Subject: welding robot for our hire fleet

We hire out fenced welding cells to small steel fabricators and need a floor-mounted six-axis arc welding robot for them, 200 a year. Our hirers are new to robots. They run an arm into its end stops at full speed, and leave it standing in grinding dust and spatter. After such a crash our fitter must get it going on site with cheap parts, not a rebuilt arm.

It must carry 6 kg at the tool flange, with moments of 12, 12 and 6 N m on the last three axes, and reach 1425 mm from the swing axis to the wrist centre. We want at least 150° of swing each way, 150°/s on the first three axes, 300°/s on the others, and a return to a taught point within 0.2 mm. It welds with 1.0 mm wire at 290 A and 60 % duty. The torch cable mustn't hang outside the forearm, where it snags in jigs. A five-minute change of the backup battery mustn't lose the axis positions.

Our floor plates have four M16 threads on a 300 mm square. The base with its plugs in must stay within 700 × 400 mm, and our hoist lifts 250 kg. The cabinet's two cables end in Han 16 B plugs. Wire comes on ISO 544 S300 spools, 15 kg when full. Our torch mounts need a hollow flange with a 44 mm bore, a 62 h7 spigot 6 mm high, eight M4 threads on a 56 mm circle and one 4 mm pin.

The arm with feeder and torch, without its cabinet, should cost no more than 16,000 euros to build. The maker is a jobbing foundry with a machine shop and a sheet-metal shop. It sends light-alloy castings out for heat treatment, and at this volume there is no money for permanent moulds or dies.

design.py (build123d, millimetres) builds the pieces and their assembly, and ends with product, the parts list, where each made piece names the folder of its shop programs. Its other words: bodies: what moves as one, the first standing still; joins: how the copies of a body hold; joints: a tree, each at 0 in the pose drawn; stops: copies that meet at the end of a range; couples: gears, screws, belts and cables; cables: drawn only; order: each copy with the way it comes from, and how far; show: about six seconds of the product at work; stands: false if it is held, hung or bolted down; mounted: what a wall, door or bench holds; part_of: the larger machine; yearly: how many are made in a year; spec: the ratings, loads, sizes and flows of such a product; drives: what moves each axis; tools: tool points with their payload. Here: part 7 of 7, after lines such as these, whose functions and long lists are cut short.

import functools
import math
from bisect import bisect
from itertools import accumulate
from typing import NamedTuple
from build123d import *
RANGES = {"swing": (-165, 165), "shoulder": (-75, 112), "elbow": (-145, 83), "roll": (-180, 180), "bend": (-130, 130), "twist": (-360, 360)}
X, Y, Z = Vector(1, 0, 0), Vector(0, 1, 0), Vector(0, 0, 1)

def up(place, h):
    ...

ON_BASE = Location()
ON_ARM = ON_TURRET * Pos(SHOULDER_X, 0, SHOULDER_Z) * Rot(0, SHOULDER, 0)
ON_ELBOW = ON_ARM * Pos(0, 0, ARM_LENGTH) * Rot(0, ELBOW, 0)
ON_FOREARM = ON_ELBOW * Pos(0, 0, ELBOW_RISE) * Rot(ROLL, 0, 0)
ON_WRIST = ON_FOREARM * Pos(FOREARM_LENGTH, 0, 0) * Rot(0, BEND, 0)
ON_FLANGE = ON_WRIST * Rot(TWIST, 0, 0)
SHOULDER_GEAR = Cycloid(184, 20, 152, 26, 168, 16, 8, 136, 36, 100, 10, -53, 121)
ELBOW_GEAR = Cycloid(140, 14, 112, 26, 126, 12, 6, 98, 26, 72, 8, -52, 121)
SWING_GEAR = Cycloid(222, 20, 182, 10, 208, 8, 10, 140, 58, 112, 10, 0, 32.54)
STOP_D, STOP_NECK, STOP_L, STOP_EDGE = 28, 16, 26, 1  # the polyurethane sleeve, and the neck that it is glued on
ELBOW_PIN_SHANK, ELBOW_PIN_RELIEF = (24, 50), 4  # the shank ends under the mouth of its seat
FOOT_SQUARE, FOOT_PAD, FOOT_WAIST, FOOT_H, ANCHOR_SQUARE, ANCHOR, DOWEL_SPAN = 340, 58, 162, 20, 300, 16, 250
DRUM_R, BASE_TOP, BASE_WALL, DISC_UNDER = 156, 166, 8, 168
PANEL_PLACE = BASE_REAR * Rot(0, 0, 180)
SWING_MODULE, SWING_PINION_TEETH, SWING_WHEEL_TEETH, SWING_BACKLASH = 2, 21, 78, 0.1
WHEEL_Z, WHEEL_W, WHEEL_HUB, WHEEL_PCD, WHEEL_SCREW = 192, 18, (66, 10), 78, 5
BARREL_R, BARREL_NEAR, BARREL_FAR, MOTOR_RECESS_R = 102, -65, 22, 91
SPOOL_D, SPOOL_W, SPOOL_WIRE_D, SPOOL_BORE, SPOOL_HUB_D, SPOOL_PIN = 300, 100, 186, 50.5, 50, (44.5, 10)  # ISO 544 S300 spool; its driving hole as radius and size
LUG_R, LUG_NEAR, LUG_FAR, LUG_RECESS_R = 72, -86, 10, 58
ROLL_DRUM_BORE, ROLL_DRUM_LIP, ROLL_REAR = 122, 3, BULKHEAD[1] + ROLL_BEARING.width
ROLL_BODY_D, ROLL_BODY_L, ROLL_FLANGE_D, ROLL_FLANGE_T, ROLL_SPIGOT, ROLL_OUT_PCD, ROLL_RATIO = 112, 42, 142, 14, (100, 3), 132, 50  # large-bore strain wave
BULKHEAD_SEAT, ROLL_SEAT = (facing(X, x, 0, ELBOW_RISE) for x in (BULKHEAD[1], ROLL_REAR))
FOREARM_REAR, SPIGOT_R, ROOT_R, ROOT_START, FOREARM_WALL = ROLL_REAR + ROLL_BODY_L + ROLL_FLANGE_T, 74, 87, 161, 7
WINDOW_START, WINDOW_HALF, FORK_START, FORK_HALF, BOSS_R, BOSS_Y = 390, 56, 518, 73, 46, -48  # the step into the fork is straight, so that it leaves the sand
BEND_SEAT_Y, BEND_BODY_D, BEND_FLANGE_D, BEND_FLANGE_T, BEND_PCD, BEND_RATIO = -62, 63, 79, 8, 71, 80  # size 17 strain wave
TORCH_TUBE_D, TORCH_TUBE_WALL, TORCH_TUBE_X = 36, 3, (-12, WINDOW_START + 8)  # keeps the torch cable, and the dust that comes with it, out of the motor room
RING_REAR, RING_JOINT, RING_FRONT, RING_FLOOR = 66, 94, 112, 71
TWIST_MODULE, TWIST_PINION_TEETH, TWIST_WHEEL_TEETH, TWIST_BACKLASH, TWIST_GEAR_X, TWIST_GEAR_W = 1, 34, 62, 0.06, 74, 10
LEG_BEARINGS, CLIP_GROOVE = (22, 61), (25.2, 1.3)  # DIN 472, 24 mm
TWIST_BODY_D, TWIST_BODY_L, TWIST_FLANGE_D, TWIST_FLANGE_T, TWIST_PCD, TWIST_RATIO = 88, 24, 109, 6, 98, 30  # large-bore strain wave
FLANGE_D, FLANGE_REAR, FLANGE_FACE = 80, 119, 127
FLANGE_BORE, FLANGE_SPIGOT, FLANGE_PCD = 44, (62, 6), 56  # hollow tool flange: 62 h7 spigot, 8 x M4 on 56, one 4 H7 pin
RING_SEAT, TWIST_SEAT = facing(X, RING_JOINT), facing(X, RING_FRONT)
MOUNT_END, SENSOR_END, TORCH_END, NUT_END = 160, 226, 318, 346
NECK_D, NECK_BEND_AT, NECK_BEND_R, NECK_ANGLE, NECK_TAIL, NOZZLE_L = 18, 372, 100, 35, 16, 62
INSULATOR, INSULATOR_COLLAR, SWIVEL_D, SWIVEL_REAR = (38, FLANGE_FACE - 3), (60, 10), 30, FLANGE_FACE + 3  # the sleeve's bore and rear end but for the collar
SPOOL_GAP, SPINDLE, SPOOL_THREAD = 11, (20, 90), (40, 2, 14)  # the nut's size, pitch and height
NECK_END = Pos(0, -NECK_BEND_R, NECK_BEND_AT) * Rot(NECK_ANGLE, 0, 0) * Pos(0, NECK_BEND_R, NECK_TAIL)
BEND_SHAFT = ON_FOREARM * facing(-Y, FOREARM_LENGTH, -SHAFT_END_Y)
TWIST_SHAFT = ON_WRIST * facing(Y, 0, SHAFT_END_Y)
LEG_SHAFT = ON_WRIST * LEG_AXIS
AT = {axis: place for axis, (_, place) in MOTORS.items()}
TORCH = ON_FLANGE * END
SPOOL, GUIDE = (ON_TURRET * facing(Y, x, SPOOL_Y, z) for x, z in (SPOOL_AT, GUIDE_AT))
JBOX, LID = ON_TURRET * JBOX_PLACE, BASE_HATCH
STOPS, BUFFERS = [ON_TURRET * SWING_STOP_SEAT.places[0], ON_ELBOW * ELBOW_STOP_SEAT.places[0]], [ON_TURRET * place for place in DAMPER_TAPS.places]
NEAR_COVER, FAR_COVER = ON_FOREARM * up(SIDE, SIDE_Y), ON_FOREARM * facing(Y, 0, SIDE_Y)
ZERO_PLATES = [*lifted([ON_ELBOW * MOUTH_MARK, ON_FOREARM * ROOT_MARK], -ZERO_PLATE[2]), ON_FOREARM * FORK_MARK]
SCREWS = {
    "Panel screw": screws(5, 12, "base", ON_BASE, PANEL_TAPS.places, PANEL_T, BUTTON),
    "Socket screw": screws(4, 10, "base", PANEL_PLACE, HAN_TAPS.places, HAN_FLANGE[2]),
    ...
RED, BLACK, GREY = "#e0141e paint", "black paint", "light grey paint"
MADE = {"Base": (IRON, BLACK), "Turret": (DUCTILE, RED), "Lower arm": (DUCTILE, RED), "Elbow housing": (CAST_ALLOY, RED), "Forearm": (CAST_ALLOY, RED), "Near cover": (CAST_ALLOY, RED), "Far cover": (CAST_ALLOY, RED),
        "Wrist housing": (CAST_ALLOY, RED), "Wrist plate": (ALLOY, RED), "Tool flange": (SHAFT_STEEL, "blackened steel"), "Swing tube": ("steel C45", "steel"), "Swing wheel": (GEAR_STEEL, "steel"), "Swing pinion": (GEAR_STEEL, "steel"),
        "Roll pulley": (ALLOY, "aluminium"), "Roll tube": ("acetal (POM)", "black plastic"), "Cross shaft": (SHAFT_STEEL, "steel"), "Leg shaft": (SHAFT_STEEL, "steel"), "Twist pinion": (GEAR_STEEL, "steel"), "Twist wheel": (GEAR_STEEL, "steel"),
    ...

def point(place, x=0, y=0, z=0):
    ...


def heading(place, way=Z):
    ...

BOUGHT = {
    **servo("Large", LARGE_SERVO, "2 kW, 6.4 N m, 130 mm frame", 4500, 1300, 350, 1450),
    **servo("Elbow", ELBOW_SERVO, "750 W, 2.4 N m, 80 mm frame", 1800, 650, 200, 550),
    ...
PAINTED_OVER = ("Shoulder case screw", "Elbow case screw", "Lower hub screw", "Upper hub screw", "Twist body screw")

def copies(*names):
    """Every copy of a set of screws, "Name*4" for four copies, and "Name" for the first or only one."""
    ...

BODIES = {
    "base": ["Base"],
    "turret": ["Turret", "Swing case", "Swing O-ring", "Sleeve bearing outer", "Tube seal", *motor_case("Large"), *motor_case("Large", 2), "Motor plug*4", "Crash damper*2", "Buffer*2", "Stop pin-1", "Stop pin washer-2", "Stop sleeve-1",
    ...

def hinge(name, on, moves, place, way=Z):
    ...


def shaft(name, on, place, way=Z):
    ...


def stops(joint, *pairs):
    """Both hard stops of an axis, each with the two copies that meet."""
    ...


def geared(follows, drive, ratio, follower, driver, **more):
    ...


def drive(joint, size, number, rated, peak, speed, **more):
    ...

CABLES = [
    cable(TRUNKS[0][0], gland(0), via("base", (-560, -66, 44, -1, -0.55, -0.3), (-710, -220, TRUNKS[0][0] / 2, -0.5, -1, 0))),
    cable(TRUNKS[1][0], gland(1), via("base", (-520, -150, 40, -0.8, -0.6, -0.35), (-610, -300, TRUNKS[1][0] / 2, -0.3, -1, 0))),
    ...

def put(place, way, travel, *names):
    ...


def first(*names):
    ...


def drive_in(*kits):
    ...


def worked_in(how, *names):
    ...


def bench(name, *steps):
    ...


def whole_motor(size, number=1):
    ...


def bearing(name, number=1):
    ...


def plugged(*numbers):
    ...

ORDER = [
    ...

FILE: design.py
    bench("forearm", first("Forearm"), put(ON_FOREARM, -X, WINDOW_START - FOREARM_REAR + 10, "Window bush"),
          put(ON_FOREARM, X, 100, "@wrist"), put(ON_FOREARM, -Y, 60, "Bend body", "Bend output"), *drive_in("Bend output screw"), put(ON_FOREARM, Y, 65, "Knuckle cap"), put(ON_FOREARM, -Y, 40, "@bend cap"), *drive_in("Bend cap screw"),
          put(ON_WRIST, X, 95, "@leg shaft"), worked_in("opened", "Circlip"), put(ON_WRIST, X, 25, "Twist pinion"), put(ON_WRIST, X, 15, "Leg washer"), *drive_in("Twist pinion screw"), put(ON_WRIST, X, 35, "Twist seal"),
          put(ON_WRIST, X, 15, "Plate dowel", "Plate diamond pin"), put(ON_WRIST, X, 15, "Wrist plate"), *drive_in("Wrist plate screw"), put(ON_WRIST, X, 45, "@twist reducer"), *drive_in("Twist body screw"),
          put(ON_WRIST, X, 60, "Twist tube"), put(ON_WRIST, X, 10, "Tool flange"), put(ON_WRIST, X, 20, "Small dowel-3", "Flange pin"), *drive_in("Flange screw"),
          put(ON_FOREARM, Y, 45, "@trunnion"), *drive_in("Trunnion screw"), put(ON_FOREARM, -Y, 120, "@bend motor"), put(ON_FOREARM, Y, 120, "@twist motor"), *drive_in("Bend plate screw", "Twist plate screw"),
          put(ON_FOREARM, -Y, 25, "@bend pulleys"), put(ON_FOREARM, Y, 25, "@twist pulleys"), *drive_in("Bend motor set screw", "Bend pulley set screw", "Twist motor set screw", "Twist pulley set screw"),
          put(ON_FOREARM, -X, TORCH_TUBE_X[1] - FOREARM_REAR + 10, "@torch tube"),
          put(ON_FOREARM, -X, 165, "@roll reducer"), put(ON_FOREARM, -X, 150, "Roll drum"), put(ON_FOREARM, -X, 105, *bearing("Roll bearing")), *drive_in("Roll flange screw")),
    # the elbow
    bench("elbow reducer", first("Elbow case", "Elbow carrier", "Elbow input gear"), put(ON_ARM, -Y, 15, "Large dowel-3"), worked_in("opened", "Elbow O-ring")),
    bench("roll motor", first(*whole_motor("Roll")), put(AT["roll"], Z, 35, "Roll motor plate"), *drive_in("Roll motor screw"), put(AT["roll"], Z, 25, "Roll motor pulley"), *drive_in("Roll set screw")),
    bench("elbow", first("Elbow housing"), put(ON_ELBOW, -Y, 60, "@elbow reducer"), *drive_in("Elbow case screw"), put(ON_ELBOW, Y, 50, "Input seal-2"), put(ON_ELBOW, Y, 50, "Screw plug washer-4", "Screw plug washer-5"), *drive_in("Elbow grease plug"), put(ON_ELBOW, Y, 90, *whole_motor("Elbow")),
          *drive_in("Elbow motor screw", "Elbow gear screw", "Blanking plug"), put(ON_ELBOW, -Y, 15, "Bore cap-2"), *plugged(5, 6), put(STOPS[1], Z, ELBOW_PIN_SHANK[1] + 5, "Elbow stop pin"), put(STOPS[1], Z, STOP_L + 5, "Stop sleeve-2"), put(ON_ELBOW, Y, 55, "Stop pin washer-1"), *drive_in("Stop pin screw"),
          put(ON_ELBOW, -Y, 10, "Sleeve fitting-2"), *drive_in("Elbow fitting screw"), put(ON_ELBOW, X, 10, "Mouth felt")),
    put(ON_ELBOW, Y, 40, "@elbow"), *drive_in("Upper hub screw"),
    put(ON_ELBOW, X, 180, "@forearm"), *drive_in("Roll body screw"), put(ON_ELBOW, -X, 65, "Roll pulley"), *drive_in("Roll pulley screw"),
    put(ON_ELBOW, -X, 155, "@roll motor"), *drive_in("Roll plate screw"), worked_in("wound", "Roll belt"),
    put(ON_ELBOW, -X, 60, "Wrist socket"), *drive_in("Wrist socket screw"), put(ON_ELBOW, -X, 40, "Lead plug*4"),
    bench("rear cover", first("Rear cover"), put(ON_ELBOW, -X, 10, "Rear grommet", "Rear felt")),
    put(ON_ELBOW, -X, 25, "@rear cover"), *drive_in("Rear cover screw"), put(ON_ELBOW, -X, 15, "Bay grommet"),
    {"put": copies("Bay cover"), "path": [heading(ON_ELBOW, Y * 25), heading(ON_ELBOW, X * -20)]}, *drive_in("Bay cover screw"),
    put(NEAR_COVER, Z, 25, "Near cover"), put(FAR_COVER, Z, 25, "Far cover"), *drive_in("Near cover screw", "Far cover screw"), *(put(place, Z, 10, f"Zero plate-{k}") for k, place in enumerate(ZERO_PLATES, 1)),
    # the base's connectors and battery
    bench("panel", first("Connector panel"), *(put(PANEL_PLACE, Z, 20, f"Base socket-{k}", f"Base plug-{k}") for k in (1, 2)), *drive_in("Socket screw"), put(PANEL_PLACE, Z, 30, "Drain outlet")),
    put(PANEL_PLACE, Z, 20, "@panel"), *drive_in("Panel screw"),
    bench("battery lid", first("Battery lid"), put(LID, -Z, 10, "Board post*4", "Battery pack"), *drive_in("Post screw"), put(LID, -Z, 10, "Battery board"), *drive_in("Board screw")),
    put(LID, Z, 30, "@battery lid"), *drive_in("Lid screw"),
    # the welding gear
    bench("feeder", first("Feeder bracket"), put(ON_ELBOW, -Z, 10, "Feeder valve"), *drive_in("Valve screw"), put(ON_ELBOW, Z, 10, "Feeder pad"), put(ON_ELBOW, Z, 20, "Wire feeder", "Feeder terminal cap"),
          put(ON_ELBOW, Z, 15, "Feeder knob*2"), put(ON_ELBOW, -Y, 10, "Feeder brush cap*2"), put(ON_ELBOW, -Z, 15, "Insulating bush*4"), put(ON_ELBOW, -Z, 10, "Feeder washer*4"), *drive_in("Feeder screw")),
    put(ON_ELBOW, -X, 20, "@feeder"), *drive_in("Bracket screw"),
    put(TORCH, Z, 75, "Twist liner"), put(TORCH, Z, 15, "Sensor mount"), *drive_in("Mount screw"), put(TORCH, Z, 45, "Collision sensor", "Insulating sleeve", "Rotary connection"), *drive_in("Mount clamp screw"),
    put(TORCH, Z, 25, "Torch body", "Torch sleeve", "Torch neck", "Neck nut", "Contact tip", "Gas nozzle"), *(put(place, Z, 20, f"Torch set screw-{k}") for k, place in enumerate(SCREWS["Torch set screw"].places, 1)),
    put(SPOOL, Z, 125, "Spool", "Welding wire"), put(SPOOL, Z, 20, "Spool nut"),
    # last, in the cell
    *({"put": [f"Anchor {part}-{k}" for k in pair], "path": [[0, 0, 50], [0, side * 150, 0]]} for part in ("washer", "bolt") for side, pair in ((1, (1, 2)), (-1, (3, 4)))),
]

SHOW = [((8.2, -0.2, 0.1, -8.9, -1, 13.1), 0.7, True), ((16.2, 1, -0.9, -18, -1, 26.3), 0.7, True), ((16.2, 3.9, -16.5, -16.7, 11.7, 24.5), 0.5, False), ((75, 35, -45, 70, 35, 380), 1.4, False),
        ((-15.5, 7, -19.3, 9.7, 16.3, -15.6), 1.4, False), ((-15.5, 4.2, -3.6, 14.4, 4.5, -22.6), 0.5, False), ((-8, 1.5, -1.2, 8, 1.9, -12.1), 0.7, True), ((0, 0, 0, 0, 0, 0), 0.7, True)]

product = {
    "name": "Six-axis arc welding robot",
    "yearly": 200,
    "pieces": {**{name: {"folder": name.lower().replace(" ", "_"), "material": material, "finish": finish} for name, (material, finish) in MADE.items()}, **BOUGHT,
               **{name: {"bought": f"{kit.standard} M{kit.d}x{kit.length}", "finish": RED if name in PAINTED_OVER else "zinc steel" if kit.standard == "ISO4017" else "blackened steel"} for name, kit in SCREWS.items() if name not in BOUGHT}},
    "bodies": {body: copies(*parts, *(name for name, kit in SCREWS.items() if kit.body == body)) for body, parts in BODIES.items()},

    "joins": [["Swing tube-1", "Base-1", "press"], ["Swing liner-1", "Swing tube-1", "press"], ["Twist tube-1", "Twist output-1", "press"], ["Twist wheel-1", "Twist generator-1", "press"], ["Flange pin-1", "Tool flange-1", "press"],
              ["Tube seal-1", "Turret-1", "press"], ["Input seal-1", "Turret-1", "press"], ["Input seal-2", "Elbow housing-1", "press"], ["Cross seal-1", "Bend cap-1", "press"], ["Cross seal-2", "Trunnion-1", "press"],
              ["Twist seal-1", "Wrist housing-1", "press"], ["Knuckle cap-1", "Wrist housing-1", "press"], ["Bore cap-1", "Shoulder carrier-1", "press"], ["Bore cap-2", "Elbow carrier-1", "press"], *([pin, "Wrist housing-1", "press"] for pin in ("Plate dowel-1", "Plate diamond pin-1")),
              *([f"{size} dowel-{k}", f"{host}-1", "press"] for size, hosts in (("Large", ("Swing carrier", "Shoulder carrier", "Elbow carrier")), ("Small", ("Roll output", "Wrist housing", "Tool flange"))) for k, host in enumerate(hosts, 1)),
              *([*pair, "press"] for bush in ("Root bush-1", "Window bush-1") for pair in ((bush, "Forearm-1"), ("Torch tube-1", bush))),
              ["Box gasket-1", "Junction cover-1", "glue"], ["Mouth felt-1", "Elbow housing-1", "glue"], ["Rear felt-1", "Rear cover-1", "glue"], ["Stop sleeve-1", "Stop pin-1", "glue"], ["Stop sleeve-2", "Elbow stop pin-1", "glue"], *([f"Buffer-{k}", f"Crash damper-{k}", "glue"] for k in (1, 2)),
              *([f"Zero plate-{k}", f"{link}-1", "glue"] for k, link in enumerate(("Elbow housing", "Forearm", "Forearm"), 1)), ["Roll tube-1", "Roll output-1", "press"], ["Sensor mount-1", "Insulating sleeve-1", "clamp"],
              ["Sleeve bearing inner-1", "Swing sleeve-1", "press"], ["Trunnion bearing inner-1", "Trunnion-1", "press"],
              *([f"Cross bearing inner-{k}", f"Cross shaft-{(k + 1) // 2}", "press"] for k in (1, 2, 3, 4)), *([f"Leg bearing inner-{k}", "Leg shaft-1", "press"] for k in (1, 2))],
    "joints": [hinge("swing", "base", "turret", up(ON_BASE, DISC_UNDER)), hinge("shoulder", "turret", "lower arm", ON_ARM * Pos(0, BARREL_NEAR), Y), hinge("elbow", "lower arm", "elbow", ON_ELBOW * Pos(0, LUG_NEAR), Y),
               hinge("roll", "elbow", "forearm", ON_FOREARM * Pos(ROLL_REAR, 0), X), hinge("bend", "forearm", "wrist", ON_WRIST, Y), hinge("twist", "wrist", "flange", ON_FLANGE * Pos(RING_FRONT, 0), X),
               shaft("swing wheel", "turret", up(ON_BASE, WHEEL_Z)), shaft("swing rotor", "turret", AT["swing"], -Z), shaft("shoulder rotor", "turret", AT["shoulder"], -Z), shaft("elbow rotor", "elbow", AT["elbow"], -Z),
               shaft("roll input", "elbow", ON_ELBOW * ROLL_SEAT), shaft("roll rotor", "elbow", AT["roll"], -Z), shaft("bend input", "forearm", BEND_SHAFT, -Z), shaft("bend rotor", "forearm", AT["bend"], -Z),
               shaft("twist wheel", "wrist", ON_WRIST * TWIST_SEAT), shaft("twist pinion", "wrist", up(LEG_SHAFT, LEG_BEARINGS[1])), shaft("twist input", "wrist", TWIST_SHAFT), shaft("twist rotor", "forearm", AT["twist"]),
               shaft("spool", "turret", up(SPOOL, SPOOL_GAP + SPOOL_W / 2)), shaft("swivel", "flange", up(TORCH, (SWIVEL_REAR + MOUNT_END) / 2))],
    "stops": [*stops("swing", *[("Stop sleeve-1", "Base-1")] * 2), *stops("shoulder", ("Lower arm-1", "Buffer-1"), ("Lower arm-1", "Buffer-2")), *stops("elbow", *[("Stop sleeve-2", "Lower arm-1")] * 2)],
    "couples": [geared("swing wheel", "swing", -SWING_GEAR.ratio, "Swing sleeve-1", "Swing carrier-1", unit=True),
                geared("swing rotor", "swing wheel", -SWING_WHEEL_TEETH / SWING_PINION_TEETH, "Swing pinion-1", "Swing wheel-1"),
                geared("shoulder rotor", "shoulder", SHOULDER_GEAR.ratio, "Shoulder input gear-1", "Shoulder carrier-1", unit=True),
                geared("elbow rotor", "elbow", -ELBOW_GEAR.ratio, "Elbow input gear-1", "Elbow carrier-1", unit=True),
                geared("roll input", "roll", -ROLL_RATIO, "Roll generator-1", "Roll output-1", unit=True),
                {"follows": "roll rotor", "drive": "roll input", "between": ["Roll motor pulley-1", "Roll pulley-1"], "belt": "Roll belt-1"},
                geared("bend input", "bend", -BEND_RATIO, "Bend generator-1", "Bend output-1", unit=True),
                {"follows": "bend rotor", "drive": "bend input", "between": ["Wrist pulley-1", "Wrist pulley-2"], "belt": "Bend belt-1"},
                geared("twist wheel", "twist", -TWIST_RATIO, "Twist generator-1", "Twist output-1", unit=True),
                geared("twist pinion", "twist wheel", -TWIST_WHEEL_TEETH / TWIST_PINION_TEETH, "Twist pinion-1", "Twist wheel-1"),
                geared("twist input", "twist pinion", -1, "Mitre gear-1", "Mitre gear-2"),
                # a bend of the wrist turns this belt too, and the controller makes up for it; the couple follows the twist alone
                {"follows": "twist rotor", "drive": "twist input", "between": ["Wrist pulley-3", "Wrist pulley-4"], "belt": "Twist belt-1"}],
    # motor torque x ratio x 0.8 (cycloidal), 0.7 (strain wave) or 0.6 (twist), or the reducer's own limit where that is lower
    "drives": [drive("swing", "Large", 1, 490, 1225, 175), drive("shoulder", "Large", 2, 600, 1500, 175), drive("elbow", "Elbow", 1, 230, 612, 185),
               drive("roll", "Roll", 1, 35, 92, 330), drive("bend", "Wrist", 1, 17.5, 43, 360), drive("twist", "Wrist", 2, 10.5, 25, 600, **{"with": "bend"})],
    "tools": [{"on": "Tool flange-1", "at": point(TORCH, z=FLANGE_FACE + FLANGE_SPIGOT[1]), "payload_kg": 6}],
    "cables": CABLES,
    "order": ORDER,
    "show": [{"move": dict(zip(RANGES, angles)), "seconds": seconds, "steady": welding} for angles, seconds, welding in SHOW],
    "stands": False,
    "mounted": copies("Base"),
    "part_of": "robot welding cell",
    "spec": {"grams": 159000,
             "mates": [["Base-1", f"holes {ANCHOR_SQUARE}"], ["Tool flange-1", f"PCD {FLANGE_PCD}"]],
             "flows": [{"of": "argon", "bar": 0.5, "bore": 2, "in": point(TORCH, z=SWIVEL_REAR + 4), "out": point(TORCH * NECK_END, 5.5, 0, NOZZLE_L - 3)}]},
}
